**Hand-over after the visit to the shelving maker**

They arc-weld wire shelves for shop racks by hand and can't find enough welders. They want a six-station robotic welding cell. Other shelf makers have asked for the same, so plan for 40 cells a year.

**The work.** A shelf is nominally 900 x 350 mm. It arrives loose: a mesh mat with its upper edge wires, four lower edge wires and four corner collars. Collars are 36 mm outside, 26 mm bore and 36 mm high, on 870 x 330 mm centres. Edge wires are 5 mm thick and lie 6 and 30 mm above the collar's foot. Some mats are 1.5 mm under size and must still drop in by hand. The welded shelf must lift out by hand.

**People.** Two workers load and unload while other shelves are being welded. They want the work 900 to 1,150 mm above the floor, and no more than 650 mm in from the edge where they stand. No torch may get to the loading places.

**Performance.** Moving the work on, until it is held ready for welding, may take 4 s. The wire tip must meet every seam within 0.5 mm. They will also hang other tools on the robots: 6 kg, centred 100 mm out from an ISO 9409-1-40-4-M6 face.

**Site.** A bay of 5.5 x 4 m, with fence and cabinets outside it. The concrete may be drilled. At most 4 t without cabinets. 400 V three-phase, with 27 kW for drives and controls; the welding sources have their own supply. Air at 0.6 MPa. Expect spatter and wire dust.

**Us.** We build welding machinery in small batches. Our castings come from a sand foundry. Nothing in our shop can mill a welded frame of this size flat; it can only be drilled, reamed and tapped.

# The design

## What the shelf and the loaders ask for

Welding and loading must go on together, so the work has to travel between them. The loads that matter are a tool at full reach, a table that starts and stops every cycle, and clamps that hold thin wire without bending it. The 0.5 mm at the seam rules the locating chain from floor to wire.

## A ring with arms on both sides

A line of shuttles would need a return path. A round table brings the fixtures back by itself, in steps of 60 degrees. Stations 2 and 3 weld, 5 and 6 belong to the loaders, and 1 and 4 keep them apart. A shelf stops at both welding stations in turn, so its seams can be shared between them.

Each shelf lies with its long side along the rim. The mat's far edge is then 564 mm in from the rim. Turned the other way, the 870 mm between collars alone would break the 650 mm limit.

One arm a station would have to weld both ends of a shelf, so I use two, each welding the two collars of one end. Four arms outside the table would crowd each other and use more floor. A ring table leaves its middle free, so two arms stand there on a fixed deck and two stand outside on pedestals. The price is that the inner arms could reach the loaders; that is dealt with below.

## Turning 1.4 tonnes and stopping it true

The table with its fixtures is estimated at 1,390 kg, about 2,200 kg m2 at a mean radius of 1.25 m. A 1.5 kW servo works through a 60:1 planetary gearbox, and a 32-tooth pinion drives a 240-tooth slewing ring. That gives 4.78 x 60 x 7.5 = 2,150 N m, taken as 1,900 after losses. At 40 degrees/s a step takes about 2.3 s.

Gears alone can't hold the position. The pinion's teeth are cut 0.3 mm thin, which alone allows 0.3 x 1,483 / 720 = 0.6 mm at the outer collars. An air cylinder therefore drives a tapered pin into an alloy-steel seat at 1,355 mm radius. The pin has 0.04 mm of play in its guide.

At its peak of 5,400 N m the drive could slide the base: 2,760 kg x 9.81 x 0.2 friction x 0.9 m is only about 4,900 N m. Three of the eight feet are therefore bolted to the floor.

## A frame that can't be faced

The base is an eight-sided weldment of sawn box section and laser-cut plate. Since its top can't be faced after welding, jack screws level the slewing ring and 3 mm of poured resin carries it. The inner arms' ground seats are bedded the same way. The pedestal tops are small enough to face while loose, and are welded with that face clamped flat.

## Holding loose wires

Copper pins locate the collars with 0.5 mm of play a side, which leaves room for weld shrinkage. Six air clamps press the edge wires against anvils inside them. Three anvils are datums. The other three stand back 2 mm for the mat's upper wire, so a mat 1.5 mm under size drops over them.

Each jaw rocks on a barrel, so it presses both the upper and the lower wire. A 40 mm cylinder gives 640 N at 0.6 MPa, after friction and the spring. At equal pressure the opposing clamps would cancel that force and nothing would hold the mat on its datums, so they run at 0.25 MPa and give 240 N. The upper wire takes 14/24 of the jaw's force, which leaves (640 - 240) x 14/24 = 233 N to hold the mat on each datum anvil.

Hand valves at the fixture's front work the clamps. The jaws open by up to 10 mm, so a fingertip can be caught; a guard or two-hand valves must be added before release.

## The arms, joint by joint

The farthest collar is about 1.24 m from its arm's waist. With a 560 mm lower arm, a 640 mm forearm and 160 mm offsets, the wrist centre reaches 1.38 m. The masses below are estimates.

- **Waist:** 314 N m rated. That speeds up about 70 kg m2, the arm at full stretch, at 4.5 rad/s2.
- **Shoulder:** 9.81 x (29 x 0.28 + 33 x 0.58 + 11 x 1.05 + 4 x 1.26 + 6 x 1.45) = 515 N m with the arm stretched level, and some 20 more in the worst pose, against 627 rated.
- **Elbow:** about 160 N m, against 300.
- **Roll and bend:** a 6 kg tool 247 mm from the bend axis and the wrist's own weight need about 17 N m, against 38 and 22.
- **Twist:** a tool 100 mm off its axis needs 6 N m, against 22.

The first three joints have cycloidal reducers, whose own bearings carry the links. The wrist has lighter strain-wave units.

At 160 of each link a year, sand casting fits; welded housings would need many more seams around the reducer seats. Foot and turret are grey iron and the lower arm is ductile iron. From the elbow outward the links are aluminium, because their weight loads the shoulder. Castings have 1.2 degrees of draft, 2 in pockets, and generally 3 mm of stock on machined faces. Reducer seat and motor pilot are cut in one set-up at shoulder and elbow.

## Current, air and leads

Welding current must not cross the slewing ring's balls. Two brass shoes on insulators rise against the table, and each takes the returns of two welders. Air enters by a nozzle that lifts to a self-sealing port. The ports shut while the table turns, so the clamps stay closed and no hose winds up.

Each arm's leads rise through the hollow waist, and those for the elbow and beyond run on in a 46 mm conduit. The wrist's four leads pass through a sleeve inside the roll drive. The torch cable runs outside the forearm, where it is easy to change.

## Keeping torches off people

The outer arms reach 1.38 + 0.147 + 0.288 = 1.82 m to the torch tip, and the loading fixtures are at least 2.6 m away. Each inner arm carries a 70 degree cam under its turret. A fail-safe switch opens the stop circuit when the waist leaves that sector. Safe limits on shoulder, elbow and waist speed back this up, and a light curtain must guard the loaders while the table turns; the brief names only a fence, so the buyer has to confirm it.

Distance alone doesn't keep arc light and spatter off the loaders, and they could reach past a fixture toward an inner arm. Before release a fixed steel screen must part stations 5 and 6 from the arms, clear of the turning fixtures and the inner arms, with flameproof strips from its lower edge down to the height of the fixture decks, since the arcs burn below that edge; without both nobody may load while the arcs burn. Two things have to be worked out: where the screen can stand, since an inner arm turned far out of its sector reaches well toward the loaders, and how the strips give way to the turning clamps without catching on wires and hoses.

## Putting it together

The base is welded, painted and levelled; then come lock, gear motor, slewing ring, pinion and carrier. Fixtures are built on their station plates at the bench. The link plates slide in between them from the rim and are set with the lock engaged. Arms are built from turret to torch and lowered onto dowels, so an arm goes back where it was taught. A screwed door gives access to the table's motor.

## Check against the brief

- **Loading height:** met; the shelf's foot is at 1,007 mm.
- **Reach in:** met; 580 mm to the back of the far collars.
- **Undersize mats:** met for dropping in, with 0.5 mm to spare.
- **Lifting out by hand:** to be tested; weld shrinkage can pull the lower wires onto the anvils for the first few millimetres. If they bind, the anvils' 7 mm lands must be made lower.
- **Loading while other shelves are welded:** missed until the screen and its strips are there.
- **Torches away from loaders:** met by distance for the outer arms. The inner arms depend on their safe limits; the estimate is a stop 200 mm short of a loading fixture, to be tested with the screen and the seam finder in place, which both take from it.
- **Moving on in 4 s:** about 2.8 s worked out, with unlocking and locking; to be timed.
- **0.5 mm at the seam:** missed with undersize mats, whose upper wires away from the datums lie up to 1.5 mm from their taught place. With full-size mats it is to be tested over all six stations; a collar's play on its pin can already use up the 0.5 mm. For both, each arm must get a laser seam finder by its torch before release, to measure collar and wires ahead of the weld and shift the taught path; its accuracy, its room and view between nests and clamps, its cover against spatter and the time it adds have to be tested.
- **6 kg tool:** met on rated torque at every joint, with the tool held still; the torque for moving it over a whole cycle has yet to be worked out.
- **Spatter and dust:** to be tested; the joints are sealed and a guard covers the table's pinion.
- **Bay:** met; about 4.5 x 3.3 m at work.
- **Mass:** met on an estimate of 3.4 t; the screen, strips and seam finders must fit into the 0.6 t left.
- **Supply:** not shown; four arms at 6 kVA and the table at 3 make 27, without slack, and the seam finders come on top. The full draw in kW has to be worked out before release. Air is used at 0.6 MPa.

Weak spots: the outside torch cable can't follow the whole twist range, so taught paths must keep it slack, and one arm welds with it wound well round the wrist, at 229 degrees of twist; -131 holds the torch the same way and has to be tried. The clamps have no switches, so nothing reports one left open; a sensor that checks them before the table turns must be added. The wrist joints have software limits only; whether the roll joint needs a stop to spare its leads is still to be worked out. The model still lacks the steel screen, its flameproof strips, the arms' seam finders, the light curtain, the clamps' guard or two-hand valves, and the sensor that checks the clamps.

design.py (build123d, millimetres) builds the pieces and their assembly, and ends with product, the parts list, where each made piece names the folder of its shop programs. Its other words: bodies: what moves as one, the first standing still; joins: how the copies of a body hold; joints: a tree, each at 0 in the pose drawn; stops: copies that meet at the end of a range; couples: gears, screws, belts and cables; cables: drawn only; order: each copy with the way it comes from, and how far; show: about six seconds of the product at work; stands: false if it is held, hung or bolted down; mounted: what a wall, door or bench holds; yearly: how many are made in a year; spec: the ratings, loads, sizes and flows of such a product; drives: what moves each axis; tools: tool points with their payload; tolerances: datums, sizes and fits that matter, by piece. Part 1 of 6:

FILE: design.py
"""Six-station wire-shelf welding cell: a ring table, two arms inside it and two on pedestals."""

import math
from collections import defaultdict
from dataclasses import dataclass, replace
from functools import cache

from build123d import *


UP, DOWN, FRONT, BACK, LEFT, RIGHT = (0, 0, 1), (0, 0, -1), (1, 0, 0), (-1, 0, 0), (0, 1, 0), (0, -1, 0)
ORIGIN = (0, 0, 0)
STANDING, HANGING = (Align.CENTER, Align.CENTER, Align.MIN), (Align.CENTER, Align.CENTER, Align.MAX)
PITCH = {3: 0.5, 4: 0.7, 5: 0.8, 6: 1, 8: 1.25, 10: 1.5, 12: 1.75, 16: 2, 20: 2.5}
CLEAR = {3: 3.4, 4: 4.5, 5: 5.5, 6: 6.6, 8: 9, 10: 11, 12: 13.5, 16: 17.5}
CAP_HEAD = {3: (5.5, 2.5), 4: (7, 3), 5: (8.5, 4), 6: (10, 5), 8: (13, 6), 10: (16, 8), 12: (18, 10), 16: (24, 14)}  # ISO 4762: head, key
DRAFT, POCKET_DRAFT, STOCK, PRINT = 1.2, 2, 3, 35  # sand castings: drafts, machining stock, length of a core print
FIT, WIDE_FIT = 0.04, 0.05  # a spigot is this much under its seat, up to 100 across and beyond
PRESS = 0.008  # interference of a bearing's ring: k5 on a shaft, N7 in a bore
SLIP = 0.025  # play of a bearing's other ring, which goes in by hand, with retaining compound
LEAD = 0.8  # lead-in chamfer
EDGE_BREAK = 0.3  # on the cut edges that a hand meets, of pieces too large to tumble
DOWEL, DOWEL_SUNK = (12, 24), 14  # under stations and feet, and its length in the lower piece
SMALL_DOWEL, DOWEL_PLAY = (8, 24), 0.02  # half of it lies in each piece, and the upper one's hole is this much wider
GLAND = (20, 1.5)  # EN 60423 thread of the cable glands; the DIN 908 grease plug has the same
GLAND_WAYS = {"Cable gland 14": (14.3, [ORIGIN]), "Cable gland 11": (11.3, [ORIGIN]), "Cable gland 8": (8.2, [ORIGIN]),
              "Cable gland 4x4": (4.2, [(x, y, 0) for x in (-3, 3) for y in (-3, 3)]),
              "Cable gland 2x4": (4.2, [(-3, 0, 0), (3, 0, 0)])}  # the holes in their seals


@dataclass
class Cut:
    """One machined feature, repeated at each of its spots."""

    kind: str  # face, bore, drill, blind (it ends in the drill's point), ream, tap, window or track
    out: tuple  # the way out of the metal
    spots: list  # the mouths; of a track its start, middle and end
    d: float | tuple  # length and width of a face or window
    depth: float = 0
    stock: float = 0  # rough metal that stands above the mouth
    cored: float = 0  # diameter that is open before the cut
    lead: float = 0
    through: bool = False
    pitch: float = 0  # of a fine thread


def facing(at, out):
    """The plane at a point that looks along out."""
    return Plane(at, x_dir=LEFT if abs(out[0]) > 0.9 else Vector(FRONT) - Vector(out) * out[0], z_dir=out)


def spots(at, out, points):
    return [facing(at, out).from_local_coords((*p, 0)) for p in points]


def polar(r, angle):
    return r * math.cos(math.radians(angle)), r * math.sin(math.radians(angle))


def leaning(angle):
    """The direction that leans from upright toward the front."""
    z, x = polar(1, angle)
    return Vector(x, 0, z)


def circle(d, count, first=None):
    """A bolt circle, by default with its holes astride the x axis."""
    return [polar(d / 2, (180 / count if first is None else first) + 360 * k / count) for k in range(count)]


def corners(length, width, x=0, y=0):
    return [(x + i * length / 2, y + j * width / 2) for i, j in ((1, 1), (-1, 1), (-1, -1), (1, -1))]


def tapped(size, at, out, points, depth, **more):
    return Cut("tap", out, spots(at, out, points), size, depth, **more)


def drilled(d, at, out, points, depth, through=True, **more):
    return Cut("drill", out, spots(at, out, points), d, depth, through=through, **more)


def bored(d, at, out, depth, points=((0, 0),), **more):
    return Cut("bore", out, spots(at, out, points), d, depth, **more)


def faced(size, at, out, stock=STOCK):
    return Cut("face", out, [Vector(at)], size, stock=stock)


def reamed(d, at, out, points, depth, through=True, **more):
    return Cut("ream", out, spots(at, out, points), d, depth, through=through, **more)


def dowel_holes(points, thickness, out, depth):
    """Blind seats, which keep their dowels, each with a vent that takes a drift."""
    z = thickness if out == UP else 0
    return [drilled(8, (0, 0, thickness), UP, points, thickness), Cut("ream", out, [Vector(*p, z) for p in points], DOWEL[0], depth)]


def gland_thread(at, out, points, depth):
    return tapped(GLAND[0], at, out, points, depth, through=True, pitch=GLAND[1])


def zero_mark(at, out, lead=0):
    """A witness dimple. A joint is at zero where the two on its links stand in line, and its encoder's turns are counted from there."""
    return Cut("blind", out, [Vector(at)], 3, 1.5, stock=1.5, lead=lead)


# ---------------------------------------------------------------- axes of an arm: x forward, y to its left, z up
SHOULDER = (160, 0, 500)
LOWER_ARM = 560
ELBOW_RISE = 160
FOREARM = 640
AXES = ("waist", "shoulder", "elbow", "roll", "bend", "twist")
WAIST_RANGE, SHOULDER_RANGE, ELBOW_RANGE = (-160, 160), (-70, 110), (-120, 65)
ROLL_RANGE, BEND_RANGE, TWIST_RANGE = (-150, 150), (-110, 105), (-320, 320)
OVERRUN = 3  # degrees from the controller's limit to the hard stop


# ---------------------------------------------------------------- bought drives
@dataclass
class Servo:
    """Flange on z = 0, shaft along +z, plugs toward -y."""

    name: str
    frame: float
    flange: float
    spigot: tuple
    bolts: list
    screw: int
    shaft: tuple
    lengths: tuple  # stator, brake, encoder
    rotor: tuple
    grams: tuple  # stator, rotor, brake, encoder


LARGE_SERVO = Servo("Large servo", 130, 14, (110, 5), circle(145, 4), 8, (22, 55), (100, 22, 28), (64, 60), (5200, 1700, 1100, 300))
WAIST_SERVO = Servo("Waist servo", 80, 8, (70, 3), circle(90, 4), 6, (19, 35), (88, 30, 22), (42, 56), (1900, 650, 600, 150))
SMALL_SERVO = Servo("Small servo", 40, 6, (30, 2.5), circle(46, 2, 45), 4, (8, 20), (62, 26, 20), (22, 42), (400, 130, 170, 50))


@dataclass
class Reducer:
    """Seat of the case's flange on z = 0, output toward +z."""

    name: str
    flange: tuple
    spigot: tuple
    nose: tuple  # diameter, and z of its end
    output: tuple  # diameter, and z of its face
    pilot: tuple
    case_bolts: list
    case_screw: int
    output_bolts: list
    output_screw: int
    bore: float
    grams: tuple  # case, output


WAIST_REDUCER = Reducer("Waist reducer", (222, 22), (188, 14), (184, 56), (160, 62), (80, 5), circle(204, 8), 8, circle(124, 8), 10, 57, (7000, 7200))
SHOULDER_REDUCER = Reducer("Shoulder reducer", (190, 20), (160, 34), (156, 30), (140, 34), (60, 5), circle(174, 8), 8, circle(110, 8), 10, 38,
                           (3400, 5500))
ELBOW_REDUCER = Reducer("Elbow reducer", (145, 20), (120, 34), (120, 30), (104, 34), (50, 5), circle(133, 8), 6, circle(78, 8), 8, 38, (2100, 3000))
ROLL_REDUCER = Reducer("Roll reducer", (110, 10), (86, 14), (88, 26), (76, 30), (40, 3), circle(99, 8), 4, circle(60, 6), 5, 39, (950, 750))
WRIST_REDUCER = Reducer("Wrist reducer", (80, 8), (40, 2), (62, 26), (54, 30), (20, 2), circle(72, 6), 3, circle(44, 8), 4, 22, (330, 260))
WAIST_RATIO, SHOULDER_RATIO, ELBOW_RATIO, ROLL_RATIO, WRIST_RATIO = 164, 164, 149, 50, 80
WAIST_INPUT = (28, 50)  # diameter and length of the input gear
LARGE_INPUT = (36, 70)
INPUT_GAP, INPUT_HEAD = 8, 7  # from a motor's flange to its input gear; depth of the centre screw's head in it
CORD, GROOVE = 2, (2.7, 1.6, 6)  # O-ring; width and depth of its groove, and how far that lies along the spigot
STOP_PIN, STOP_SHANK, STOP_THREAD = (20, 14), (16, 24), (12, 14)  # buffer sleeve, fitted shank and threaded end
PORT_Y = -14  # the grease ports of shoulder and elbow lie between motor and reducer


def stop_seat(at, out, through=False):
    """A stop pin's shank takes the blow in a reamed hole; the thread below it only keeps the pin in."""
    return {"stop shank": reamed(STOP_SHANK[0], at, out, [(0, 0)], STOP_SHANK[1], through=False),
            "stop thread": tapped(STOP_THREAD[0], Vector(at) - Vector(out) * STOP_SHANK[1], out, [(0, 0)], STOP_THREAD[1] + 3, through=through)}


def grease_ports(axis, radii):
    """A plugged way into the grease room from each of these sides, whose skin lies at these radii: one fills, the other vents."""
    mouths = {way: Vector(axis) + (0, PORT_Y, 0) + Vector(way) * r for way, r in radii.items()}
    return ([tapped(10, at, way, [(0, 0)], 13) for way, at in mouths.items()],
            [drilled(8.5, at, way, [(0, 0)], radii[way] - LARGE_SERVO.spigot[0] / 2 + 1) for way, at in mouths.items()])


# ---------------------------------------------------------------- harness
CONDUIT, FEEDER_CONDUIT = 46, 30  # the black and the light blue one; their leads fill 44% and 50% of their bores of 40 and 25
CONDUIT_CLAMP_BOLTS, CONDUIT_CLAMP_H, CONDUIT_CLAMP_AXIS = [(-28, 0), (28, 0)], 62, 36
POWER_CABLE, SMALL_CABLE, THIN_CABLE, SWITCH_CABLE = 11, 7, 5, 4
BUNDLE = 41
# Each lead's diameter, and its place in the bundle that rises through the waist
LEADS = {
    "waist": (10, (-4, 15)), "waist encoder": (SMALL_CABLE, (-12, 11)), "shoulder": (POWER_CABLE, (7, 13)), "shoulder encoder": (SMALL_CABLE, (15, 7)),
    "elbow": (POWER_CABLE, (11, -10)), "elbow encoder": (SMALL_CABLE, (15, 0)), "roll": (SMALL_CABLE, (2, -16)), "roll encoder": (THIN_CABLE, (-17, 5)),
    "bend": (SMALL_CABLE, (-5, -16)), "bend encoder": (THIN_CABLE, (-14, 1)), "twist": (SMALL_CABLE, (-4, -8)), "twist encoder": (THIN_CABLE, (-10, 5)),
    "feeder": (6, (-8, -2)), "collision switch": (SWITCH_CABLE, (-18, -2)), "welding": (14, (3, 0)), "gas": (8, (-13, -9)),
}

# ---------------------------------------------------------------- foot
FOOT_PLATE, FOOT_PLATE_T, FOOT_CORNER = 335, 22, 20
FOOT_R, FOOT_H, FOOT_WALL = 163, 218, 10
FOOT_BOLTS = corners(285, 285)
FOOT_DOWELS = [(150, 105), (-150, 105)]  # blind, so that an arm goes back where it was taught
FOOT_DECK = (140, 160)
BOX_REAR, BOX_W, BOX_Z, BOX_WALL = -248, 190, (8, 178), 9
BOX_MIDDLE = (BOX_REAR, 0, sum(BOX_Z) / 2)
WAIST_STOP_R = 132
CONNECTOR_PLATE, CONNECTOR_WINDOW, CONNECTOR_BOLTS = (176, 156, 4), (140, 122), corners(160, 140)
SOCKET, SOCKET_BOLTS = (35, 60), corners(32, 83)  # cut-out and holes of a size 10B bulkhead housing
SOCKET_PLACES = {"Power socket": (-25, 16), "Signal socket": (25, 16)}
EARTH_AT, EARTH_LUG_T = (-58, 40), 2
BOARD, BOARD_BOLTS, BOARD_AT = (110, 44, 1.6), corners(102, 36), (0, -37)
BOARD_PLUGS, CELL_HOLDER_PEGS = [(16 * k - 40, -15) for k in range(6)], [(-23.25, 16), (23.25, 4)]
STANDOFF_L = 10
INLETS = {"Cable gland 14": (0, 45), "Cable gland 8": (0, -45)}  # welding lead and gas hose
INLET_AT = (-213, 0, BOX_Z[1] - 2)
FOOT_CLAMP = (-85, 0, FOOT_DECK[0])  # it hangs under the deck, and keeps the waist's twist off the sockets
FOOT_CLAMP_THREADS = tapped(5, FOOT_CLAMP, DOWN, [(y, x) for x, y in CONDUIT_CLAMP_BOLTS], FOOT_DECK[1] - FOOT_DECK[0], through=True)
FOOT_CUTS = {
    "sole": faced((FOOT_PLATE + 4, FOOT_PLATE + 4), ORIGIN, DOWN, 2 * STOCK),
    "dowels": Cut("ream", DOWN, [Vector(p) for p in FOOT_DOWELS], DOWEL[0], DOWEL[1] - DOWEL_SUNK + 1),
    "head seats": bored(196, (0, 0, FOOT_DECK[0]), DOWN, 0, stock=STOCK + 1),
    "deck": bored(200, (0, 0, FOOT_DECK[1]), UP, 0, stock=STOCK + 1),
    "pilot": bored(WAIST_REDUCER.pilot[0], (0, 0, FOOT_DECK[1]), UP, FOOT_DECK[1] - FOOT_DECK[0], cored=70, lead=LEAD, through=True),
    "output holes": drilled(CLEAR[10], (0, 0, FOOT_DECK[1]), UP, WAIST_REDUCER.output_bolts, FOOT_DECK[1] - FOOT_DECK[0]),
    "anchor seats": bored(30, (0, 0, FOOT_PLATE_T - 2), UP, 0, FOOT_BOLTS, stock=STOCK),
    "anchor holes": drilled(CLEAR[16], (0, 0, FOOT_PLATE_T - 2), UP, FOOT_BOLTS, FOOT_PLATE_T - 2),
    "inlet seats": bored(34, INLET_AT, UP, 0, INLETS.values(), stock=STOCK),
    "inlets": gland_thread(INLET_AT, UP, INLETS.values(), BOX_WALL + 1),
    "back": faced((BOX_W + 4, BOX_Z[1] - BOX_Z[0] + 4), BOX_MIDDLE, BACK, 2 * STOCK),
    "window": Cut("window", BACK, [Vector(BOX_MIDDLE)], CONNECTOR_WINDOW, BOX_WALL + 3, through=True),
    "plate screws": tapped(5, BOX_MIDDLE, BACK, CONNECTOR_BOLTS, BOX_WALL + 1, through=True),
    "zero": zero_mark((FOOT_R - 4, 0, FOOT_H - 6), FRONT),
}

# ---------------------------------------------------------------- turret
TURRET_SEAT = FOOT_DECK[1] + WAIST_REDUCER.output[1]
TURRET_FLANGE_R, TURRET_R, TURRET_WALL, TURRET_FLOOR = 190, 176, 10, 248
TURRET_RIM = [(200, 380), (-45, 380), (-115, 435), (-200, 435)]
BARREL_R, CASE_SEAT, MOTOR_SEAT = 115, -66, 14  # the two seats are y of shoulder and elbow alike
BRACKET_Y, BRACKET_TOE = -60, (184, 244)
ZERO_BOSS = 20  # its height over the barrel
SHOULDER_PORTS, SHOULDER_GREASE_WAYS = grease_ports(SHOULDER, {FRONT: BARREL_R, UP: BARREL_R + ZERO_BOSS})
WAIST_MOTOR = (-75, 0, 262)
TURRET_DRAINS = circle(270, 4)
WAIST_SEAL, WAIST_TUBE = (65, 80, 8), 12  # it runs on the reducer's centre tube, which stands this far out of the case
WAIST_ROOF = TURRET_SEAT + WAIST_REDUCER.spigot[1] + 1
WAIST_GREASE = [(-20, -72), (-20, 72)]  # one fills, the other vents
WAIST_PORTS = [tapped(10, (*p, TURRET_FLOOR), UP, [(0, 0)], TURRET_FLOOR - WAIST_ROOF, stock=1, through=True) for p in WAIST_GREASE]
SPOOL_PAD, SPOOL_PAD_AT = (176, 90), (8, 178, 330)
SPOOL_PAD_BOLTS = corners(124, 50)
SHOULDER_STOP_R, SHOULDER_STOP_AT = 106, 180  # the angle is from upright, toward the front
SHOULDER_CASE, SHOULDER_MOTOR = (SHOULDER[0], CASE_SEAT, SHOULDER[2]), (SHOULDER[0], MOTOR_SEAT, SHOULDER[2])
SHOULDER_STOP = Vector(SHOULDER_CASE) + leaning(SHOULDER_STOP_AT) * SHOULDER_STOP_R
WAIST_STOP = (WAIST_STOP_R, 0, TURRET_SEAT)
WAIST_STOP_CUTS, SHOULDER_STOP_CUTS = stop_seat(WAIST_STOP, DOWN, through=True), stop_seat(SHOULDER_STOP, RIGHT)
ZONE_CAM, ZONE_ARC = (165, 205, 6), 70  # radii and thickness of the cam under an inner arm's turret, and the angle that it allows
ZONE_BOLT_R, ZONE_STEP = 175, 15  # the cam's slots span one step of these threads, so that it can be set anywhere
ZONE_SWITCH, ZONE_SWITCH_AT, ZONE_GAP = (12, 70), (195, -90), 2  # its M12 x 1 barrel; its radius and angle on the foot
TURRET_CLAMP, TURRET_CLAMP_BOSS = (-8, -162, TURRET_RIM[0][1] - 6), 8  # the conduit's clamp on the rim
CONDUIT_MOUTH = ((0, -18, 305), (0, -0.35, 1))  # where it begins, and its way
TURRET_CLAMP_THREADS = tapped(5, TURRET_CLAMP, UP, CONDUIT_CLAMP_BOLTS, 10)
TURRET_MARKS = [
    zero_mark((TURRET_FLANGE_R, 0, TURRET_SEAT + 6), FRONT),
    zero_mark((SHOULDER[0], -48, SHOULDER[2] + BARREL_R + ZERO_BOSS - 1), UP),
    tapped(5, (SHOULDER[0], 0, SHOULDER[2] + BARREL_R + ZERO_BOSS / 2), LEFT, [(-16, 0), (16, 0)], 10),  # for a setting gauge
]
TURRET_CUTS = {
    "sole": faced((2 * TURRET_FLANGE_R + 4,) * 2, (0, 0, TURRET_SEAT), DOWN, 2 * STOCK),
    "waist seat": bored(WAIST_REDUCER.spigot[0], (0, 0, TURRET_SEAT), DOWN, WAIST_ROOF - TURRET_SEAT, lead=LEAD),
    "cable way": bored(WAIST_SEAL[0] + 3, (0, 0, WAIST_ROOF), DOWN, 26, through=True),
    "seal seat": bored(WAIST_SEAL[1], (0, 0, WAIST_ROOF), DOWN, WAIST_SEAL[2], cored=WAIST_SEAL[0] + 3, lead=0.5),
    "waist case": tapped(8, (0, 0, TURRET_SEAT), DOWN, WAIST_REDUCER.case_bolts, 16),
    "zone cam": tapped(5, (0, 0, TURRET_SEAT), DOWN, circle(2 * ZONE_BOLT_R, 360 // ZONE_STEP, 0), 12),
    "drains": drilled(9, (0, 0, TURRET_SEAT), DOWN, TURRET_DRAINS, TURRET_FLOOR - TURRET_SEAT),
    "waist motor seat": bored(112, WAIST_MOTOR, UP, 0, stock=STOCK + 1),
    "waist motor pilot": bored(WAIST_SERVO.spigot[0], WAIST_MOTOR, UP, 4, lead=LEAD),
    "waist input": bored(32, Vector(WAIST_MOTOR) - (0, 0, 4), UP, 22, through=True),
    "waist motor": tapped(6, WAIST_MOTOR, UP, WAIST_SERVO.bolts, 14),
    "clamp seats": bored(12, TURRET_CLAMP, UP, 0, CONDUIT_CLAMP_BOLTS, stock=STOCK),
    "case seat": bored(2 * BARREL_R + 4, SHOULDER_CASE, RIGHT, 0, stock=STOCK + 1, cored=140),
    "shoulder seat": bored(SHOULDER_REDUCER.spigot[0], SHOULDER_CASE, RIGHT, 38, cored=100, lead=LEAD),
    "shoulder case": tapped(8, SHOULDER_CASE, RIGHT, SHOULDER_REDUCER.case_bolts, 18),
    "motor seat": bored(186, SHOULDER_MOTOR, LEFT, 0, stock=STOCK + 1, cored=96),
    "motor pilot": bored(LARGE_SERVO.spigot[0], SHOULDER_MOTOR, LEFT, MOTOR_SEAT - CASE_SEAT - 38, cored=100, lead=LEAD, through=True),
    "motor": tapped(8, SHOULDER_MOTOR, LEFT, LARGE_SERVO.bolts, 18),
    "spool pad": faced((SPOOL_PAD[0] + 4, SPOOL_PAD[1] + 4), SPOOL_PAD_AT, LEFT),
    "spool post": tapped(8, SPOOL_PAD_AT, LEFT, SPOOL_PAD_BOLTS, 10),
}

# ---------------------------------------------------------------- lower arm, from the shoulder axis
ARM_IN = CASE_SEAT - SHOULDER_REDUCER.output[1]
ARM_OUT, ARM_WALL, ARM_EDGE, ARM_HUB_WALL = -175, 7, 9, 18
ARM_PARTING = (ARM_IN + ARM_OUT) / 2
ARM_HUBS = (113, 88)
ARM_SHANK = [(80, 150), (68, 440)]  # half widths, and where they are
ARM_WINDOWS = [(72, 26, 100), (53, 16, LOWER_ARM - 85)]  # radius round the axis, radius of the tip, z of the tip
ARM_HOLDS = [(-12, 88), (12, 88), (-13, LOWER_ARM - 65), (13, LOWER_ARM - 65)]  # holes that hold the casting on the mill
ARM_CREASE = 1.5  # degrees by which the outer face falls from the shank toward the elbow
CONDUIT_CLAMPS = [(0, -112, 72), (0, -112, LOWER_ARM - 49)]
ARM_FLOOR = ARM_IN - 1.5
SKIRT_Y = CASE_SEAT - 2
ELBOW_STOP_R, ELBOW_STOP_AT, ELBOW_ZERO = 84, 0, leaning(210)
ARM_AXES = [(0, ARM_IN, 0), (0, ARM_IN, LOWER_ARM)]


def stop_track(z, r, start, end):
    """The notch in a skirt through which the stop pin runs, between two angles from upright."""
    way = [Vector(0, SKIRT_Y, z) + leaning(a) * r for a in (start, (start + end) / 2, end)]
    return Cut("track", LEFT, way, STOP_PIN[0] + 2, STOP_PIN[1] - 1)


LOWER_ARM_CUTS = {
    "skirts": faced((2 * ARM_HUBS[0] + 4, LOWER_ARM + 2 * ARM_HUBS[0] + 4), (0, SKIRT_Y, LOWER_ARM / 2), LEFT),
    "shoulder seat": bored(SHOULDER_REDUCER.output[0] + 10, ARM_AXES[0], LEFT, 0, stock=STOCK + 1, cored=44),
    "elbow seat": bored(ELBOW_REDUCER.output[0] + 10, ARM_AXES[1], LEFT, 0, stock=STOCK + 1, cored=34),
    "shoulder pilot": bored(SHOULDER_REDUCER.pilot[0], ARM_AXES[0], LEFT, ARM_HUB_WALL + STOCK, cored=50, lead=LEAD, through=True),
    "elbow pilot": bored(ELBOW_REDUCER.pilot[0], ARM_AXES[1], LEFT, ARM_HUB_WALL + STOCK, cored=40, lead=LEAD, through=True),
    "shoulder holes": drilled(CLEAR[10], ARM_AXES[0], LEFT, SHOULDER_REDUCER.output_bolts, ARM_HUB_WALL + STOCK),
    "elbow holes": drilled(CLEAR[8], ARM_AXES[1], LEFT, ELBOW_REDUCER.output_bolts, ARM_HUB_WALL + STOCK),
    "holding holes": drilled(7, (0, ARM_FLOOR, 0), LEFT, [(x, -z) for x, z in ARM_HOLDS], ARM_HUB_WALL),
    "shoulder track": stop_track(0, SHOULDER_STOP_R, SHOULDER_STOP_AT - SHOULDER_RANGE[1] - OVERRUN + 0.5,
                                 SHOULDER_STOP_AT - SHOULDER_RANGE[0] + OVERRUN - 0.5),
    "elbow track": stop_track(LOWER_ARM, ELBOW_STOP_R, ELBOW_STOP_AT + ELBOW_RANGE[0] - OVERRUN + 0.5,
                              ELBOW_STOP_AT + ELBOW_RANGE[1] + OVERRUN - 0.5),
    "shoulder heads": bored(132, (0, ARM_IN - ARM_HUB_WALL, 0), RIGHT, 0, stock=STOCK + 1, cored=56),
    "elbow heads": bored(96, (0, ARM_IN - ARM_HUB_WALL, LOWER_ARM), RIGHT, 0, stock=STOCK + 1, cored=46),
    "clamp seats": Cut("bore", RIGHT, [p for at in CONDUIT_CLAMPS for p in spots(at, RIGHT, CONDUIT_CLAMP_BOLTS)], 12, stock=12),
    "clamp screws": Cut("tap", RIGHT, [p for at in CONDUIT_CLAMPS for p in spots(at, RIGHT, CONDUIT_CLAMP_BOLTS)], 5, 12, through=True),
    "shoulder zero": zero_mark((0, SKIRT_Y - 6, ARM_HUBS[0] - 0.5), UP),
    "elbow zero": zero_mark(Vector(0, SKIRT_Y - 6, LOWER_ARM) + ELBOW_ZERO * (ARM_HUBS[1] - 0.5), tuple(ELBOW_ZERO)),
}

# ---------------------------------------------------------------- elbow housing, from the elbow axis
ELBOW_R, TUBE_R, TUBE_WALL, TUBE_X = 91, 73, 8, (-30, 193)
GUSSET, GUSSET_Y = [(-27, 125), (178, 125), (178, 85), (62, -62)], -52
ELBOW_PORTS, ELBOW_GREASE_WAYS = grease_ports(ORIGIN, {BACK: ELBOW_R, DOWN: ELBOW_R})
ROLL_SEAT, ROLL_SET_X = 167, 135  # the key for the wave generator's set screw comes in under the feeder plate
FEEDER_SEAT, FEEDER_PADS = 241, (-2, 138)
FEEDER_BOLTS = corners(FEEDER_PADS[1] - FEEDER_PADS[0], 70, sum(FEEDER_PADS) / 2)
HARNESS_INLET, FEEDER_OUTLET = (70, -80, 115), (55, -80, 182)
CONDUIT_PORTS = {"Conduit grommet": (HARNESS_INLET, CONDUIT), "Feeder conduit grommet": (FEEDER_OUTLET, FEEDER_CONDUIT)}
ELBOW_GLANDS = {"Cable gland 11": (120, MOTOR_SEAT, 63), "Cable gland 8": (86, MOTOR_SEAT, 70)}  # motor and encoder
ELBOW_STOP, ELBOW_STOP_BOSS = Vector(0, CASE_SEAT, 0) + leaning(ELBOW_STOP_AT) * ELBOW_STOP_R, 17
ROLL_PLATE_BOLTS = circle(116, 4)
TUBE_REAR, TUBE_FRONT = (TUBE_X[0], 0, ELBOW_RISE), (TUBE_X[1], 0, ELBOW_RISE)
ELBOW_CUTS = {
    "case seat": bored(2 * ELBOW_R + 4, (0, CASE_SEAT, 0), RIGHT, 0, stock=STOCK + 1, cored=96),
    "elbow seat": bored(ELBOW_REDUCER.spigot[0], (0, CASE_SEAT, 0), RIGHT, 38, cored=100, lead=LEAD),
    "elbow case": tapped(6, (0, CASE_SEAT, 0), RIGHT, ELBOW_REDUCER.case_bolts, 17),
    "stop face": bored(2 * ELBOW_STOP_BOSS + 4, ELBOW_STOP, RIGHT, 0, stock=STOCK + 1),
    **stop_seat(ELBOW_STOP, RIGHT),
    "inlet seat": bored(CONDUIT + 24, HARNESS_INLET, RIGHT, 0, stock=STOCK + 1),
    "inlet": bored(CONDUIT + 4, HARNESS_INLET, RIGHT, 37, through=True),
    "outlet seat": bored(FEEDER_CONDUIT + 24, FEEDER_OUTLET, RIGHT, 0, stock=STOCK + 1),
    "outlet": bored(FEEDER_CONDUIT + 4, FEEDER_OUTLET, RIGHT, 29, through=True),
    "motor seat": bored(178, (0, MOTOR_SEAT, 0), LEFT, 0, stock=STOCK + 1, cored=96),
    "motor pilot": bored(LARGE_SERVO.spigot[0], (0, MOTOR_SEAT, 0), LEFT, MOTOR_SEAT - CASE_SEAT - 38, cored=100, lead=LEAD, through=True),
    "motor": tapped(8, (0, MOTOR_SEAT, 0), LEFT, LARGE_SERVO.bolts, 18),
    "gland seats": Cut("bore", LEFT, [Vector(at) for at in ELBOW_GLANDS.values()], 30, stock=STOCK),
    "glands": gland_thread((0, MOTOR_SEAT, 0), LEFT, [(x, -z) for x, _, z in ELBOW_GLANDS.values()], 11),
    "front": faced((2 * TUBE_R + 8,) * 2, TUBE_FRONT, FRONT, 2 * STOCK),
    "roll recess": bored(ROLL_REDUCER.flange[0] + 4, TUBE_FRONT, FRONT, TUBE_X[1] - ROLL_SEAT, cored=76),
    "roll seat": bored(ROLL_REDUCER.spigot[0], (ROLL_SEAT, 0, ELBOW_RISE), FRONT, 22, cored=78, lead=LEAD, through=True),
    "roll case": tapped(4, (ROLL_SEAT, 0, ELBOW_RISE), FRONT, ROLL_REDUCER.case_bolts, 12),
    "rear": bored(2 * TUBE_R + 2, TUBE_REAR, BACK, 0, stock=2 * STOCK, cored=96),
    "plate pilot": bored(104, TUBE_REAR, BACK, 24, cored=96, lead=LEAD, through=True),
    "plate screws": tapped(5, TUBE_REAR, BACK, ROLL_PLATE_BOLTS, 14),
    "feeder seat": faced((FEEDER_PADS[1] - FEEDER_PADS[0] + 40, 110), (sum(FEEDER_PADS) / 2, 0, FEEDER_SEAT), UP, STOCK + 2),
    "feeder": tapped(8, (0, 0, FEEDER_SEAT), UP, FEEDER_BOLTS, 17),
    "key way": drilled(8, (ROLL_SET_X, 0, FEEDER_SEAT), UP, [(0, 0)], 22),
    "elbow zero": zero_mark(Vector(0, CASE_SEAT + 6, 0) + ELBOW_ZERO * (ELBOW_R - 1.5), tuple(ELBOW_ZERO)),
    "roll zero": zero_mark((TUBE_X[1] - 6, TUBE_R + 2, ELBOW_RISE), LEFT),
}

# ---------------------------------------------------------------- roll drive, each piece along its own z
ROLL_MODULE, ROLL_TEETH, ROLL_FACE, ROLL_BACKLASH = 1, (24, 48), 8, 0.08
ROLL_CENTRES = ROLL_MODULE * sum(ROLL_TEETH) / 2
ROLL_PLATE_T, ROLL_CABLE_PASS, ROLL_PASS_D = 16, (0, -39), 21
GEAR_CASE, GEAR_CASE_BOLTS, GEAR_CASE_GRIP = (103.4, 33), corners(76, 30), 20
GEAR_CASE_ROOMS, ROLL_SHAFT_SEAL = ((53, 23), (28, 13.5)), (28, 38, 7)  # of the wheel and the pinion
CABLE_BUSH = (24, 8, 30, 4)  # its seat and its flange
ROLL_PLATE = [(0, -3), (51.95, -3), (51.95, 0), (68, 0), (68, 6), (64.5, 6), (64.5, ROLL_PLATE_T),
              (0, ROLL_PLATE_T)]  # z toward the rear
CAP_R, CAP_LENGTH, CAP_WALL, CAP_TAPER = 70, 146, 4.5, (42, 50)  # the taper's length and end radius
CAP_SCREWS, CAP_SCREW_Z = (30, 150, 270), 5
CAP_WAYS = [(*polar(1, a), 0) for a in CAP_SCREWS]
CAP_CUTS = {
    "rim": faced((2 * CAP_R + 4,) * 2, ORIGIN, DOWN, STOCK + 1),
    "seat": bored(2 * ROLL_PLATE[5][0] + 0.2, ORIGIN, DOWN, 12, cored=120, lead=0.5),
}
CAP_HOLES = [drilled(CLEAR[4], Vector(way) * CAP_R + (0, 0, CAP_SCREW_Z), way, [(0, 0)], 7, stock=1) for way in CAP_WAYS]
ROLL_SHAFT = (28, 21, 25, 184, 30, 20)  # outside, bore, journals, length, rear and front end
ROLL_WHEEL_SEAT = 26
ROLL_SHAFT_TRACK = 16  # beside the wheel, hardened and plunge ground for the lip seal (DIN 3760)
ROLL_SHAFT_X = TUBE_X[0] - 5
ROLL_OUTPUT = ROLL_SEAT + ROLL_REDUCER.output[1]
ROLL_FLANGE_T, ROLL_FLANGE_BOLTS = 14, circle(126, 8)
SLEEVE = (19, 0.5, 256)  # the wrist's four leads fill 46% of it

# ---------------------------------------------------------------- forearm, from above the elbow axis
FOREARM_SEAT = ROLL_OUTPUT + ROLL_FLANGE_T
FOREARM_FLANGE = (72, 14)
NECK_R, NECK_BORE, NECK_PILOT = 42, 38, 46
BODY_REAR, BODY_H, SIDE, FOREARM_WALL = 282, 52, 64, 7
FORK_ROOT, FORK_GAP = 568, 47  # the cheeks stay as cast inside, 4 clear of the wrist
WRIST_MOTORS = {LEFT: 370, RIGHT: 460}  # x of the bend and the twist motor
MOTOR_PLATE, MOTOR_PLATE_BOLTS, MOTOR_WINDOW = (88, 66, 4), corners(68, 46), (52, 60)
COVER_X, COVER_R, COVER_H, COVER_WALL, COVER_BEVEL = (338, FOREARM), 47, 26, 4, 8
COVER_SCREWS = [(308, 0), (552, 0)]
CHEEK_SEAT = SIDE - WRIST_REDUCER.flange[1]
TOOL_SCREWS, TOOL_SEAT = [(410, 0), (500, 0)], (12, 1.5)  # diameter and depth of the spot faces under their heads
FOREARM_CUTS = {
    "flange": faced((2 * FOREARM_FLANGE[0] + 4,) * 2, (FOREARM_SEAT, 0, 0), BACK, 2 * STOCK),
    "pilot": bored(NECK_PILOT, (FOREARM_SEAT, 0, 0), BACK, 4, cored=NECK_BORE - 2, lead=LEAD),
    "flange holes": drilled(CLEAR[6], (FOREARM_SEAT, 0, 0), BACK, ROLL_FLANGE_BOLTS, FOREARM_FLANGE[1] + 1),
    "head seats": bored(40, (FOREARM_SEAT + FOREARM_FLANGE[1], 0, 0), FRONT, 0, circle(2 * FOREARM_FLANGE[0] + 11, 8), stock=4),
    "tool seats": drilled(TOOL_SEAT[0], (0, 0, BODY_H), UP, TOOL_SCREWS, TOOL_SEAT[1], through=False, stock=1, lead=EDGE_BREAK),
    "tool threads": tapped(5, (0, 0, BODY_H - TOOL_SEAT[1]), UP, TOOL_SCREWS, FOREARM_WALL + 2, through=True),
    "roll zero": zero_mark((FOREARM_SEAT + 6, FOREARM_FLANGE[0], 0), LEFT, EDGE_BREAK),
    "bend zero": zero_mark((FOREARM, 55, BODY_H), UP, EDGE_BREAK),
}
for side, motor_x in WRIST_MOTORS.items():
    on_side = Vector(side) * SIDE
    FOREARM_CUTS |= {
        ("side", side): faced((FOREARM + BODY_H - BODY_REAR + 4, 2 * BODY_H + 4), on_side + ((FOREARM + BODY_H + BODY_REAR) / 2, 0, 0), side,
                              STOCK + 1),
        ("recess", side): bored(WRIST_REDUCER.flange[0] + 1, on_side + (FOREARM, 0, 0), side, SIDE - CHEEK_SEAT),
        ("bore", side): bored(WRIST_REDUCER.nose[0], Vector(side) * CHEEK_SEAT + (FOREARM, 0, 0), side, CHEEK_SEAT - FORK_GAP + 1, lead=LEAD,
                              through=True),
        ("case", side): tapped(3, Vector(side) * CHEEK_SEAT + (FOREARM, 0, 0), side, WRIST_REDUCER.case_bolts, CHEEK_SEAT - FORK_GAP + 1,
                               through=True),
        ("motor", side): tapped(4, on_side + (motor_x, 0, 0), side, MOTOR_PLATE_BOLTS, FOREARM_WALL + 2, through=True),
        ("cover", side): tapped(5, on_side, side, COVER_SCREWS, FOREARM_WALL + 2, through=True),
    }
COVER_CUTS = {
    "rim": faced((COVER_X[1] - COVER_X[0] + 2 * COVER_R + 4, 2 * COVER_R + 4), (sum(COVER_X) / 2, 0, 0), DOWN, 2 * STOCK),
    "heads": drilled(10, (0, 0, COVER_H), UP, COVER_SCREWS, 6, through=False),
    "screws": drilled(CLEAR[5], (0, 0, COVER_H - 6), UP, COVER_SCREWS, COVER_H - 6),
}
PULLEY_TEETH, BELT_PITCH, BELT_W, BELT_T = 30, 3, 9, 1.3  # HTD 3M
PULLEY_R = round(PULLEY_TEETH * BELT_PITCH / math.pi / 2 - 0.38, 2)
PULLEY_Y, PULLEY_HUB = SIDE + 3, 6

# ---------------------------------------------------------------- wrist, from the bend axis
KNUCKLE_R, KNUCKLE_W, NOSE_R, NOSE = 49, 42, 41, 105
BEND_OUTPUT = SIDE - WRIST_REDUCER.output[1]
BEND_BEARING, TWIST_BEARING, CROSS_BEARING, ROLL_BEARING = (45, 58, 7), (12, 28, 8), (8, 19, 6), (25, 37, 7)
GEAR_ROOM, KNUCKLE_WALL = 54, 8
BEND_FLOAT = 0.5  # the reducer alone locates the wrist along its axis
NOSE_BLOCK = (58, 98, 14)  # from, to, and the bevel of its corners
MITRE_TEETH, MITRE_BACK, MITRE_FRONT = 24, 25, 9  # module 1; distances from the apex
TWIST_BEARING_X, TWIST_SEAT_X = 34, 50
PLUG_Z = KNUCKLE_R + 2
WRIST_CUTS = {
    "left": faced((2 * KNUCKLE_R + 4,) * 2, (0, KNUCKLE_W, 0), LEFT, STOCK + 1),
    "output recess": bored(WRIST_REDUCER.nose[0] + 2, (0, KNUCKLE_W, 0), LEFT, KNUCKLE_W - BEND_OUTPUT),
    "output pilot": bored(WRIST_REDUCER.pilot[0], (0, BEND_OUTPUT, 0), LEFT, KNUCKLE_WALL + STOCK, lead=0.5, through=True),
    "output holes": drilled(CLEAR[4], (0, BEND_OUTPUT, 0), LEFT, WRIST_REDUCER.output_bolts, KNUCKLE_WALL + STOCK),
    "right": faced((2 * KNUCKLE_R + 4,) * 2, (0, -KNUCKLE_W, 0), RIGHT, 2 * STOCK),
    "gear room": bored(GEAR_ROOM, (0, -KNUCKLE_W, 0), RIGHT, KNUCKLE_W + BEND_OUTPUT - KNUCKLE_WALL, cored=18),
    "bearing seat": bored(BEND_BEARING[1] + SLIP, (0, -KNUCKLE_W, 0), RIGHT, BEND_BEARING[2] + BEND_FLOAT, cored=GEAR_ROOM, lead=0.5),
    "nose": faced((2 * NOSE_R + 4,) * 2, (NOSE, 0, 0), FRONT, 2 * STOCK),
    "twist pilot": bored(WRIST_REDUCER.spigot[0], (NOSE, 0, 0), FRONT, 4, cored=32, lead=0.5),
    "seat face": bored(TWIST_BEARING[1] + 4, (TWIST_SEAT_X + 6, 0, 0), FRONT, 6, cored=20),
    "gear way": bored(TWIST_BEARING[1] - 2, (TWIST_SEAT_X, 0, 0), FRONT, 28, cored=20, through=True),
    "twist bearing": bored(TWIST_BEARING[1] + SLIP, (TWIST_SEAT_X, 0, 0), FRONT, TWIST_SEAT_X - TWIST_BEARING_X, cored=TWIST_BEARING[1] - 2,
                           lead=0.5),
    "twist case": tapped(3, (NOSE, 0, 0), FRONT, WRIST_REDUCER.case_bolts, 10),
    "plug seat": faced((54, 54), (0, 0, PLUG_Z), UP, STOCK + 1),
    "plug": gland_thread((0, 0, PLUG_Z), UP, [(0, 0)], PLUG_Z - GEAR_ROOM / 2 + 3),
    "bend zero": zero_mark((0, 35, KNUCKLE_R - 0.7), UP),
    "twist zero": zero_mark((NOSE_BLOCK[1] - 6, NOSE_R + 0.5, 0), LEFT),
}
GEAR_SHIM = (8, 11, 1)  # picked to set the backlash of the mitre gears
QUILL_LENGTH = SIDE - MITRE_BACK - GEAR_SHIM[2]
TOOL_FLANGE = (63, 12)
WRIST = NOSE + WRIST_REDUCER.output[1] + TOOL_FLANGE[1]
ISO_BOLTS, ISO_RECESS, ISO_PIN = circle(40, 4), 25, (0, 20)  # ISO 9409-1-40-4-M6
ISO_PIN_SUNK = 10  # the pin's length in the flange

# ---------------------------------------------------------------- torch, from the tool flange's face
ADAPTER_T, ADAPTER_BOLTS = 12, [(0, -7), (0, 7)]
TORCH_REAR, TORCH_TILT, TORCH_STRAIGHT, TORCH_BEND, TORCH_D = (45, 156), 15, 150, 35, 28
TORCH_KNEE = Vector(TORCH_REAR) + polar(TORCH_STRAIGHT, -TORCH_TILT)
TORCH_NECK = TORCH_KNEE.Y / math.sin(math.radians(TORCH_TILT + TORCH_BEND))
TORCH_AT = Pos(TORCH_REAR[0], 0, TORCH_REAR[1]) * Rot(0, 90 + TORCH_TILT, 0)  # z runs down the torch, x toward the flange's axis
CLAMP_Z, CLAMP_T, CLAMP_X, CLAMP_W = 70, 24, (-40, 86), 42
CLAMP_BOLTS, CLAMP_DOWELS = [(50, 0), (66, 0)], [(37, 0), (79, 0)]
TORCH_FLANGE, TORCH_PIN = (48, 8), (4, 19.5, 6)  # the body seats on the clamp and a pin clocks it: its diameter, place and length
TORCH_ARM_T, TORCH_DOWEL, TORCH_DOWEL_SUNK = 15, 6, 8  # the dowels' length in the torch arm
ADAPTER_DOWELS = [ISO_PIN, (0, -ISO_PIN[1])]

# ---------------------------------------------------------------- wire feed
FEEDER_PLATE = (-105, 170, 186, 15)  # rear, front, width, thickness
WASHER = (8.4, 16, 1.6)
HOOD_REAR, HOOD_H, HOOD_T, HOOD_LIP = -150, 256, 1.5, 20
HOOD_SIDE_SCREWS, HOOD_FRONT_SCREWS = (-70, 140), (-65, 65)
WIRE_Y, WIRE_Z = 45, 94  # above the plate
FEEDER_FEET = corners(150, 40, 30, -25)
SPOOL, SPOOL_AT = (270, 100, 52), (-50, 425)
POST_T, POST_W, POST_TOP, GUIDE_Z = 8, 110, 655, 630
SPINDLE_COLLAR = 12

# ---------------------------------------------------------------- base
FACETS, BASE_TURN = 8, -30  # the turn puts one facet toward the lock
POST_R, POST, POST_WALL, POST_Z = 900, 80, 8, (105, 700)
SOLE_T = 20
RAIL, RAIL_WALL, SILL, SILL_Z, APOTHEM = 50, 5, 100, 110, 878
PANEL_T, HOSE_PORT_D = 2, 44
HOSE_PORT, LEAD_PORT = (150, 620), (-150, 620)  # air hoses and welding cables go in apart
DOOR_FACET, DOOR_SCREWS = 5, (-260, -150, 150, 260)  # the rear panel beside the table's motor comes off
TERMINAL_BOX, TERMINAL_WALL, TERMINAL_LUGS = (*CONNECTOR_PLATE[:2], 76), 5, (104, 6)  # its lugs' holes and thickness
TERMINAL_GLANDS = {"Cable gland 11": (-45, 45), "Cable gland 8": (0, 45), "Cable gland 4x4": (45, 45),
                   "Cable gland 2x4": (45, 0)}  # motor, encoder, reed switches, zone switches
TOP_T, TOP_BORE = 20, 745
OUTRIGGER_W, OUTRIGGER_R, OUTRIGGER_WALL, BRACE_ANGLE, BRACE_FOOT = 500, 1455, 8, 43, 120
SHELF_PLATE = (200, 15)  # depth and thickness of an outrigger's plate
LOCK_R = OUTRIGGER_R - SHELF_PLATE[0] / 2
OUTRIGGER_BOLTS = corners(OUTRIGGER_W - RAIL, 100, 0, 20)
OUTRIGGER_DOWELS = [(x, 20) for x, _ in OUTRIGGER_BOLTS[:2]]
ARM_SEAT, ARM_SEAT_TOP, SEAT_BED = (360, 440, 19), 570, 3  # ground from 20, levelled by jack screws and bedded in resin
SEAT_BOLTS, SEAT_JACKS = corners(285, 390), [(-90, -195), (90, -195), (0, 195)]
DECK, DECK_TOP, BEAM = (1240, 860, 20), ARM_SEAT_TOP - ARM_SEAT[2] - SEAT_BED, (60, 100, 8)  # the inner arms' deck and its beams
BEAM_OFFSET = POST_R - POST / 2
LEVELLER = (96, 24, 20, 125)  # pad, its height, thread, overall height
ANCHOR_LUG, ANCHOR_BALL = (100, 36, 12), 24  # reach, width and thickness of the lug for an M12 floor anchor; the stud's ball
ANCHORED_POSTS = (3, 4, 5)  # at the rear

# ---------------------------------------------------------------- table drive
RING_MODULE, RING_TEETH, PINION_TEETH, GEARBOX_RATIO = 6, 240, 32, 60
PINION_R = RING_MODULE * (RING_TEETH - PINION_TEETH) / 2
RING_Z = POST_Z[1] + TOP_T
RING_BED = 3  # of resin, poured under the outer ring once the jack screws have levelled it
RING_INNER, RING_OUTER = (736, 800, 15, 96), (801, 868, RING_BED, 72)  # radii, and heights over the top plate
RING_TEETH_H = 50
INNER_CIRCLE, OUTER_CIRCLE = 1532, 1672
INNER_BOLTS, RING_DOWELS = circle(INNER_CIRCLE, 18), circle(INNER_CIRCLE, 2, 0)
OUTER_BOLTS, JACK_SCREWS = circle(OUTER_CIRCLE, 16), circle(OUTER_CIRCLE, FACETS)
GEARBOX, GEARBOX_BOLTS, GEARBOX_SHAFT = (142, 190, 130), circle(165, 4), (40, 88)
PINION_W, PINION_Z, KEY = 56, RING_Z + 14, (12, 3.3)
GUARD_H, GUARD_REACH, GUARD_SKIRT, GUARD_SCREWS = 112, 96, 75, (-60, 50)  # x runs from the pinion toward the ring

# ---------------------------------------------------------------- table; a station looks outward along -y
STATIONS = 6
CARRIER, CARRIER_T = (700, 980), 19  # ground from 20
ACCESS_D, ACCESS_HOLES = 28, circle(OUTER_CIRCLE, 2, 0)  # between the stations: a key reaches each bolt of the outer ring in turn
PLATE_Z, PLATE_T, PLATE_W, PLATE_IN, RIM_R = RING_Z + RING_INNER[3] + CARRIER_T, 15, 1150, 800, 1650
PLATE_TOP = PLATE_Z + PLATE_T
PLATE_BOLTS, PLATE_DOWELS = [(x, -860) for x in (-360, -120, 120, 360)], [(-240, -860), (240, -860)]
LINK_R, LINK_T, LINK_EDGE, LINK_BOLTS = (1270, 1500), 12, 536, [(556, -1200), (556, -1370)]
LINK_DOWEL = (556, -1285)
FIXTURE, FIXTURE_Y, SKIRT_T = (1060, 596, 143), -1253, 2
FIXTURE_DECK = (FIXTURE[0] - 2 * SKIRT_T, FIXTURE[1] - 2 * SKIRT_T, 12)
PILLAR, PILLAR_H = 40, FIXTURE[2] - FIXTURE_DECK[2]
PILLARS = corners(FIXTURE_DECK[0] - PILLAR, FIXTURE_DECK[1] - PILLAR)
PILLAR_DOWEL = 12  # from its axis, inward both ways; two pillars of the four have dowels
FIXTURE_DOWELS = corners(FIXTURE_DECK[0] - PILLAR - 2 * PILLAR_DOWEL, FIXTURE_DECK[1] - PILLAR - 2 * PILLAR_DOWEL)[::2]
SKIRT_LOW, SKIRT_HIGH = 10, FIXTURE[2] - FIXTURE_DECK[2] / 2
NOTCH = (410, 62)
AIR_ELBOW, AIR_ELBOW_Z, AIR_ELBOW_OUTLET = (12, 16), PILLAR_H - 14, (0, 13, 11)  # under each end clamp; its M12 x 1 shank
VALVES, VALVE_BOLTS = [(x, FIXTURE_Y - FIXTURE[1] / 2 - 22) for x in (-156, -52, 52, 156)], [(-22, 0), (22, 0)]
VALVE_INLET, VALVE_OUTLET, VALVE_PUSH_IN = (8, 26, 20), (-8, 26, 20), (6, 14)  # ports for 6 mm hose, and their depth
AIR_FORK, FORK_OUTLETS = (12, 32, 4), [(0, 6.5), (0, -6.5)]  # in the outlet of a valve that works two clamps: diameter, length, bore
AIR_REGULATOR = (14, 45)  # in the inlet of a valve whose clamps face the datum clamps: diameter and length
MANIFOLD_AT, MANIFOLD_BOLTS = (0, -925), [(-45, 0), (45, 0)]

MANIFOLD_INLET, MANIFOLD_RING, PUSH_IN = (0, -15, 28), [(-24, 28, 36), (24, 28, 36)], (8, 14)  # ports for the 8 mm mains, and their depth
AIR_UNIT_AT, AIR_UNIT_BOLTS = (520, -1462), [(-30, 0), (30, 0)]
COLLARS, COLLAR, SHELF_LIFT, SHELF_WIRE = corners(870, 330), (36, 26, 36), 14, 5
WIRE_LEVELS, MESH_WIRE, ROOT_GAP = (6, 30), 3, 0.5  # edge wires over a collar's foot; the gap at each of their ends
MESH_Z = WIRE_LEVELS[1] + MESH_WIRE
CLAMPS = [(x, y * (COLLARS[0][1] + SHELF_WIRE / 2), 90 * y) for x in (-275, 275)
          for y in (-1, 1)] + [(x * (COLLARS[0][0] + SHELF_WIRE / 2), 0, 90 - 90 * x) for x in (-1, 1)]
SIDE_CLAMPS, CLAMP_VALVES = 4, (1, 2, 1, 2, 0, 3)  # the valve that works each clamp
JAW, CLAMP_AXIS = (18, 110, 32), 34
JAW_PIVOT, JAW_ROCK = (12, 50), 3  # a barrel on the piston rod, on which the jaw rocks and so presses both wires
ANVIL_X, ANVIL_L, ANVIL_BOLTS = (-25, 10), 90, [(-15, -30), (-15, 30)]  # x runs outward from the closed jaw's face
ANVIL_LEDGE, ANVIL_H = SHELF_LIFT + WIRE_LEVELS[0] - SHELF_WIRE / 2, SHELF_LIFT + MESH_Z - MESH_WIRE / 2  # under the lower wire, and the mesh
# The mat is located from the inner side and one end, whose valves are closed first. On the other anvils the face stands back above the lower
# wire's land, so that a mat up to 1.5 under size drops over them
DATUM_CLAMPS, ANVIL_LAND, ANVIL_RELIEF = (1, 3, 4), 7, 2
AIR_PRESSURE, LOW_PRESSURE = 0.6, 0.25  # MPa; the other clamps get the low one, so that the mat stays flat and seated on the datum anvils
ANVIL_DOWEL, ANVIL_DOWELS = (6, 20), [(4, -35), (4, 35)]  # half of it lies in the deck
BRACKET_X, BRACKET_T, BRACKET_W, BRACKET_H, BRACKET_L, BRACKET_FOOT, BRACKET_TAIL = 32, 3, 72, 62, 54, 24, 26
BRACKET_BOLTS = [(BRACKET_X + 34, y * (BRACKET_W / 2 + 15)) for y in (-1, 1)]
NEST, NEST_X, NEST_BOLTS = (36, 56, 53), 12, [(34, -17), (34, 17)]  # x runs outward from the collar's axis
NEST_PLAY, NEST_LEAD, NEST_ROOT = 3, 3, 9.5  # it only leads the collar over its pin


@dataclass
class AirCylinder:
    """Front face on z = 0, rod along +z, drawn out against its work."""

    side: float
    length: float
    bore: float
    stroke: float
    rod: tuple  # diameter, z of its shoulder, thread, thread length
    bolts: list
    screw: int
    spring: float = 0  # N, of one that a spring returns
    spare: float = 2  # the stroke that is left

    @property
    def home(self):
        """Where the rod stands when it is drawn in."""
        return self.spare - self.stroke


CLAMP_CYLINDER = AirCylinder(52, 50, 40, 10, (16, BRACKET_X + BRACKET_T - (JAW[0] + JAW_PIVOT[0]) / 2, 8, 12), corners(40, 40), 6, 40)
LOCK_CYLINDER = AirCylinder(64, 80, 50, 50, (20, 40, 12, 14), corners(50, 50), 8, spare=12)  # the spare takes up the weldments' errors
GUIDE, GUIDE_FLANGE, GUIDE_BOLTS = (70, 110), (112, 14), circle(92, 4, 0)
GUIDE_DOWELS = circle(94, 2, 25)
LOCK_PIN_D, LOCK_TAPER = 30, (26, 18, 24)  # wide end, narrow end, length
LOCK_SEAT = (56, 13, 40)  # flange, its thickness, spigot
RETURN_SHOE, SHOE_FLATS, SHOE_STUD = (60, 35), 50, (12, 12)
SWIVEL, SWIVEL_BALL, SHOE_ROCK = (30, 24), (22, 13), 5  # the shoe lies flat on a sloping plate; the ball's diameter and height
RETURN_CABLE, RETURN_LUG_T = 16, 4  # welding cable of 70 mm2
DOCK_IN, AIR_PORT = 60, (28, 28, 12)  # the air dock lies this far inside the lock; a port's diameter, length and thread

# ---------------------------------------------------------------- pedestals, and where the arms stand
PEDESTAL_H, PEDESTAL_SOLE, COLUMN, FIN_T = 548, (450, 15), (200, 8), 12
PEDESTAL_TOP, PEDESTAL_STOCK = (360, 22), 3  # the stock is faced off before it is welded
FIN = (115, 65)  # width at the floor and at the top


@dataclass
class Arm:
    at: tuple
    turn: float  # the way its foot looks
    pose: tuple
    welds: list  # and as taught at the two collars of its end of a shelf, with the wire tip on the edge wire
    liner: tuple  # the point to which the wire liner bows out behind the turret
    torch_cable: list  # points and ways round the forearm
    zone: float | None = None  # of an inner arm: the waist angle at which its zone begins


ARMS = {
    "A": Arm((2075, -860), 150, (34, -2, 8, 4, 88, 239), [(-7.3, 8.8, 16.5, -2, 74.7, 229), (-5.2, 35.6, -19.4, -2, 73.8, 229)],
             (-440, 60, 800),
             [((655, -110, 10), (0.2, -0.2, -1)), ((570, 10, -105), (-0.3, 1, -0.2))]),
    "B": Arm((2385, 345), 180, (37, -6, 24, -35, 63, 4), [(8.3, 29.1, -7.3, -4.1, 46.6, 7.3), (7.6, 1.4, 27.7, -25.5, 45.4, 35.7)], (-390, 5, 845),
             [((830, 0, 185), (1, 0, -0.4))]),
    "C": Arm((60, -375), -30, (-22, -8, 18, -4, 73, 53), [(-3.6, -12.5, 42.6, -14.1, 35.9, 1.3), (-2.6, 21.1, 6.7, -13.6, 38.3, 1.2)],
             (-600, 60, 965),
             [((690, 10, 175), (1, -0.1, -0.25)), ((835, -20, 50), (0, -0.4, -1))], -26),
    "D": Arm((250, 290), -30, (15, 1, 6, 4, 78, -61), [(76.9, -23.6, 51.5, 14.3, 35.1, 5.7), (72, 11.1, 19.6, 14.4, 33.5, 3)], (-340, -105, 980),
             [((685, 150, 150), (1, 0.1, -0.35)), ((815, 225, -40), (0, 0.4, -1))], 11),
}


# ================================================================ features
def before_reaming(d):
    return round(d - (0.2 if d <= 13 else 0.5), 1)


@cache
def cutter(kind, d, depth, stock, lead, through):
    """What one round cut takes away, with its mouth on z = 0."""
    r = d / 2
    wall = [(r + lead, stock), (r + lead, 0), (r, -lead)] if lead else [(r, stock)]
    floor = [(r, -depth), (0, -depth)]
    if kind == "tap" and not through:
        core, run_out = (d - PITCH[d]) / 2, depth + 3 * PITCH[d]
        floor = [(r, -depth), (core, -depth), (core, -run_out), (0, -run_out - 0.6 * core)]
    if kind == "blind":
        floor = [(r, -depth), (0, -depth - 0.6 * r)]
    if kind == "ream" and not through:
        core = before_reaming(d) / 2
        floor = [(r, -depth), (core, -depth), (core, -depth - 0.5), (0, -depth - 0.5 - 0.6 * core)]
    return turned(list(dict.fromkeys([(0, stock), *wall, *floor])))


def turned(profile):
    """A solid of revolution about z from its (radius, z) corners."""
    with BuildPart() as body:
        with BuildSketch(Plane.XZ):
            Polygon(*profile, align=None)
        revolve(axis=Axis.Z)
    return body.part


def waste(cut):
    """What a face, window or track takes away."""
    plane = facing(cut.spots[0], cut.out)
    with BuildPart() as chips:
        with BuildSketch(plane):
            if cut.kind == "track":
                SlotArc(Edge.make_three_point_arc(*[plane.to_local_coords(p) for p in cut.spots]), cut.d)
            elif cut.kind == "window":
                RectangleRounded(*cut.d, 10)
            else:
                Rectangle(*cut.d)
        extrude(amount=cut.stock + 1 if cut.kind == "face" else -cut.depth)
    return chips.part


def machine(cuts):
    """Takes the cuts out of the piece that is being built."""
    for cut in cuts.values() if isinstance(cuts, dict) else cuts:
        if cut.kind in ("face", "window", "track"):
            add(waste(cut), mode=Mode.SUBTRACT)
        else:
            tool = cutter(cut.kind, cut.d, cut.depth, cut.stock, cut.lead, cut.through)
            with Locations(*[facing(p, cut.out) for p in cut.spots]):
                add(tool, mode=Mode.SUBTRACT)


def outline(points, radius=0):
    clockwise = sum(a[0] * b[1] - a[1] * b[0] for a, b in zip(points, [*points[1:], points[0]])) < 0
    with BuildSketch() as shape:
        Polygon(*(points[::-1] if clockwise else points), align=None)
        if radius:
            fillet(shape.vertices(), radius)
    return shape.sketch


def drafted(sketch, plane, ahead, behind, draft=DRAFT, edge=0):
    """A sketch drawn out to both sides of its parting plane, with draft and rounded edges."""
    with BuildPart() as body:
        for reach, way in ((behind, -1), (ahead, 1)):
            if reach:
                extrude(sketch, amount=reach, taper=draft)
                if 0 < edge < reach:
                    fillet(body.faces().sort_by(Axis.Z)[-1].edges(), edge)
                if way < 0:
                    mirror(about=Plane.XY, mode=Mode.REPLACE)
    return plane * body.part


def disc(r, x=0, y=0):
    with BuildSketch() as shape:
        with Locations((x, y)):
            Circle(r)
    return shape.sketch


def tangent(r, point, side):
    """Where a line from the point touches a circle round the origin."""
    return polar(r, math.degrees(math.atan2(point[1], point[0]) + side * math.acos(r / math.hypot(*point))))


def along(at, out, profile):
    """A turned shape whose z runs from at along out."""
    return facing(at, out) * turned(profile)


def waisted(at, out, d, start, parting, end):
    """The sand that leaves a through hole in a casting: narrowest at the parting."""
    grow = math.tan(math.radians(POCKET_DRAFT))
    return along(at, out, [(0, start), (d / 2 + grow * (parting - start), start), (d / 2, parting), (d / 2 + grow * (end - parting), end), (0, end)])


def blend(piece, body, radius, above=-math.inf):
    """Adds a body to the piece that is being built, with a fillet along their seam."""
    add(body)
    fillet([edge for edge in piece.edges(Select.NEW) if (edge @ 0.5).Z > above], radius)


def casting(blank, core, cuts, broken=()):
    """broken: the cuts whose faces have their outer edge broken by hand."""
    with BuildPart() as piece:
        add(blank)
        add(core, mode=Mode.SUBTRACT)
        machine(cuts)
        for cut in broken:
            level = piece.faces().filter_by(GeomType.PLANE).filter_by(lambda face: abs((face.center() - cut.spots[0]).dot(Vector(cut.out))) < 0.01)
            chamfer(level.sort_by(SortBy.AREA)[-1].outer_wire().edges(), EDGE_BREAK)
    return piece.part
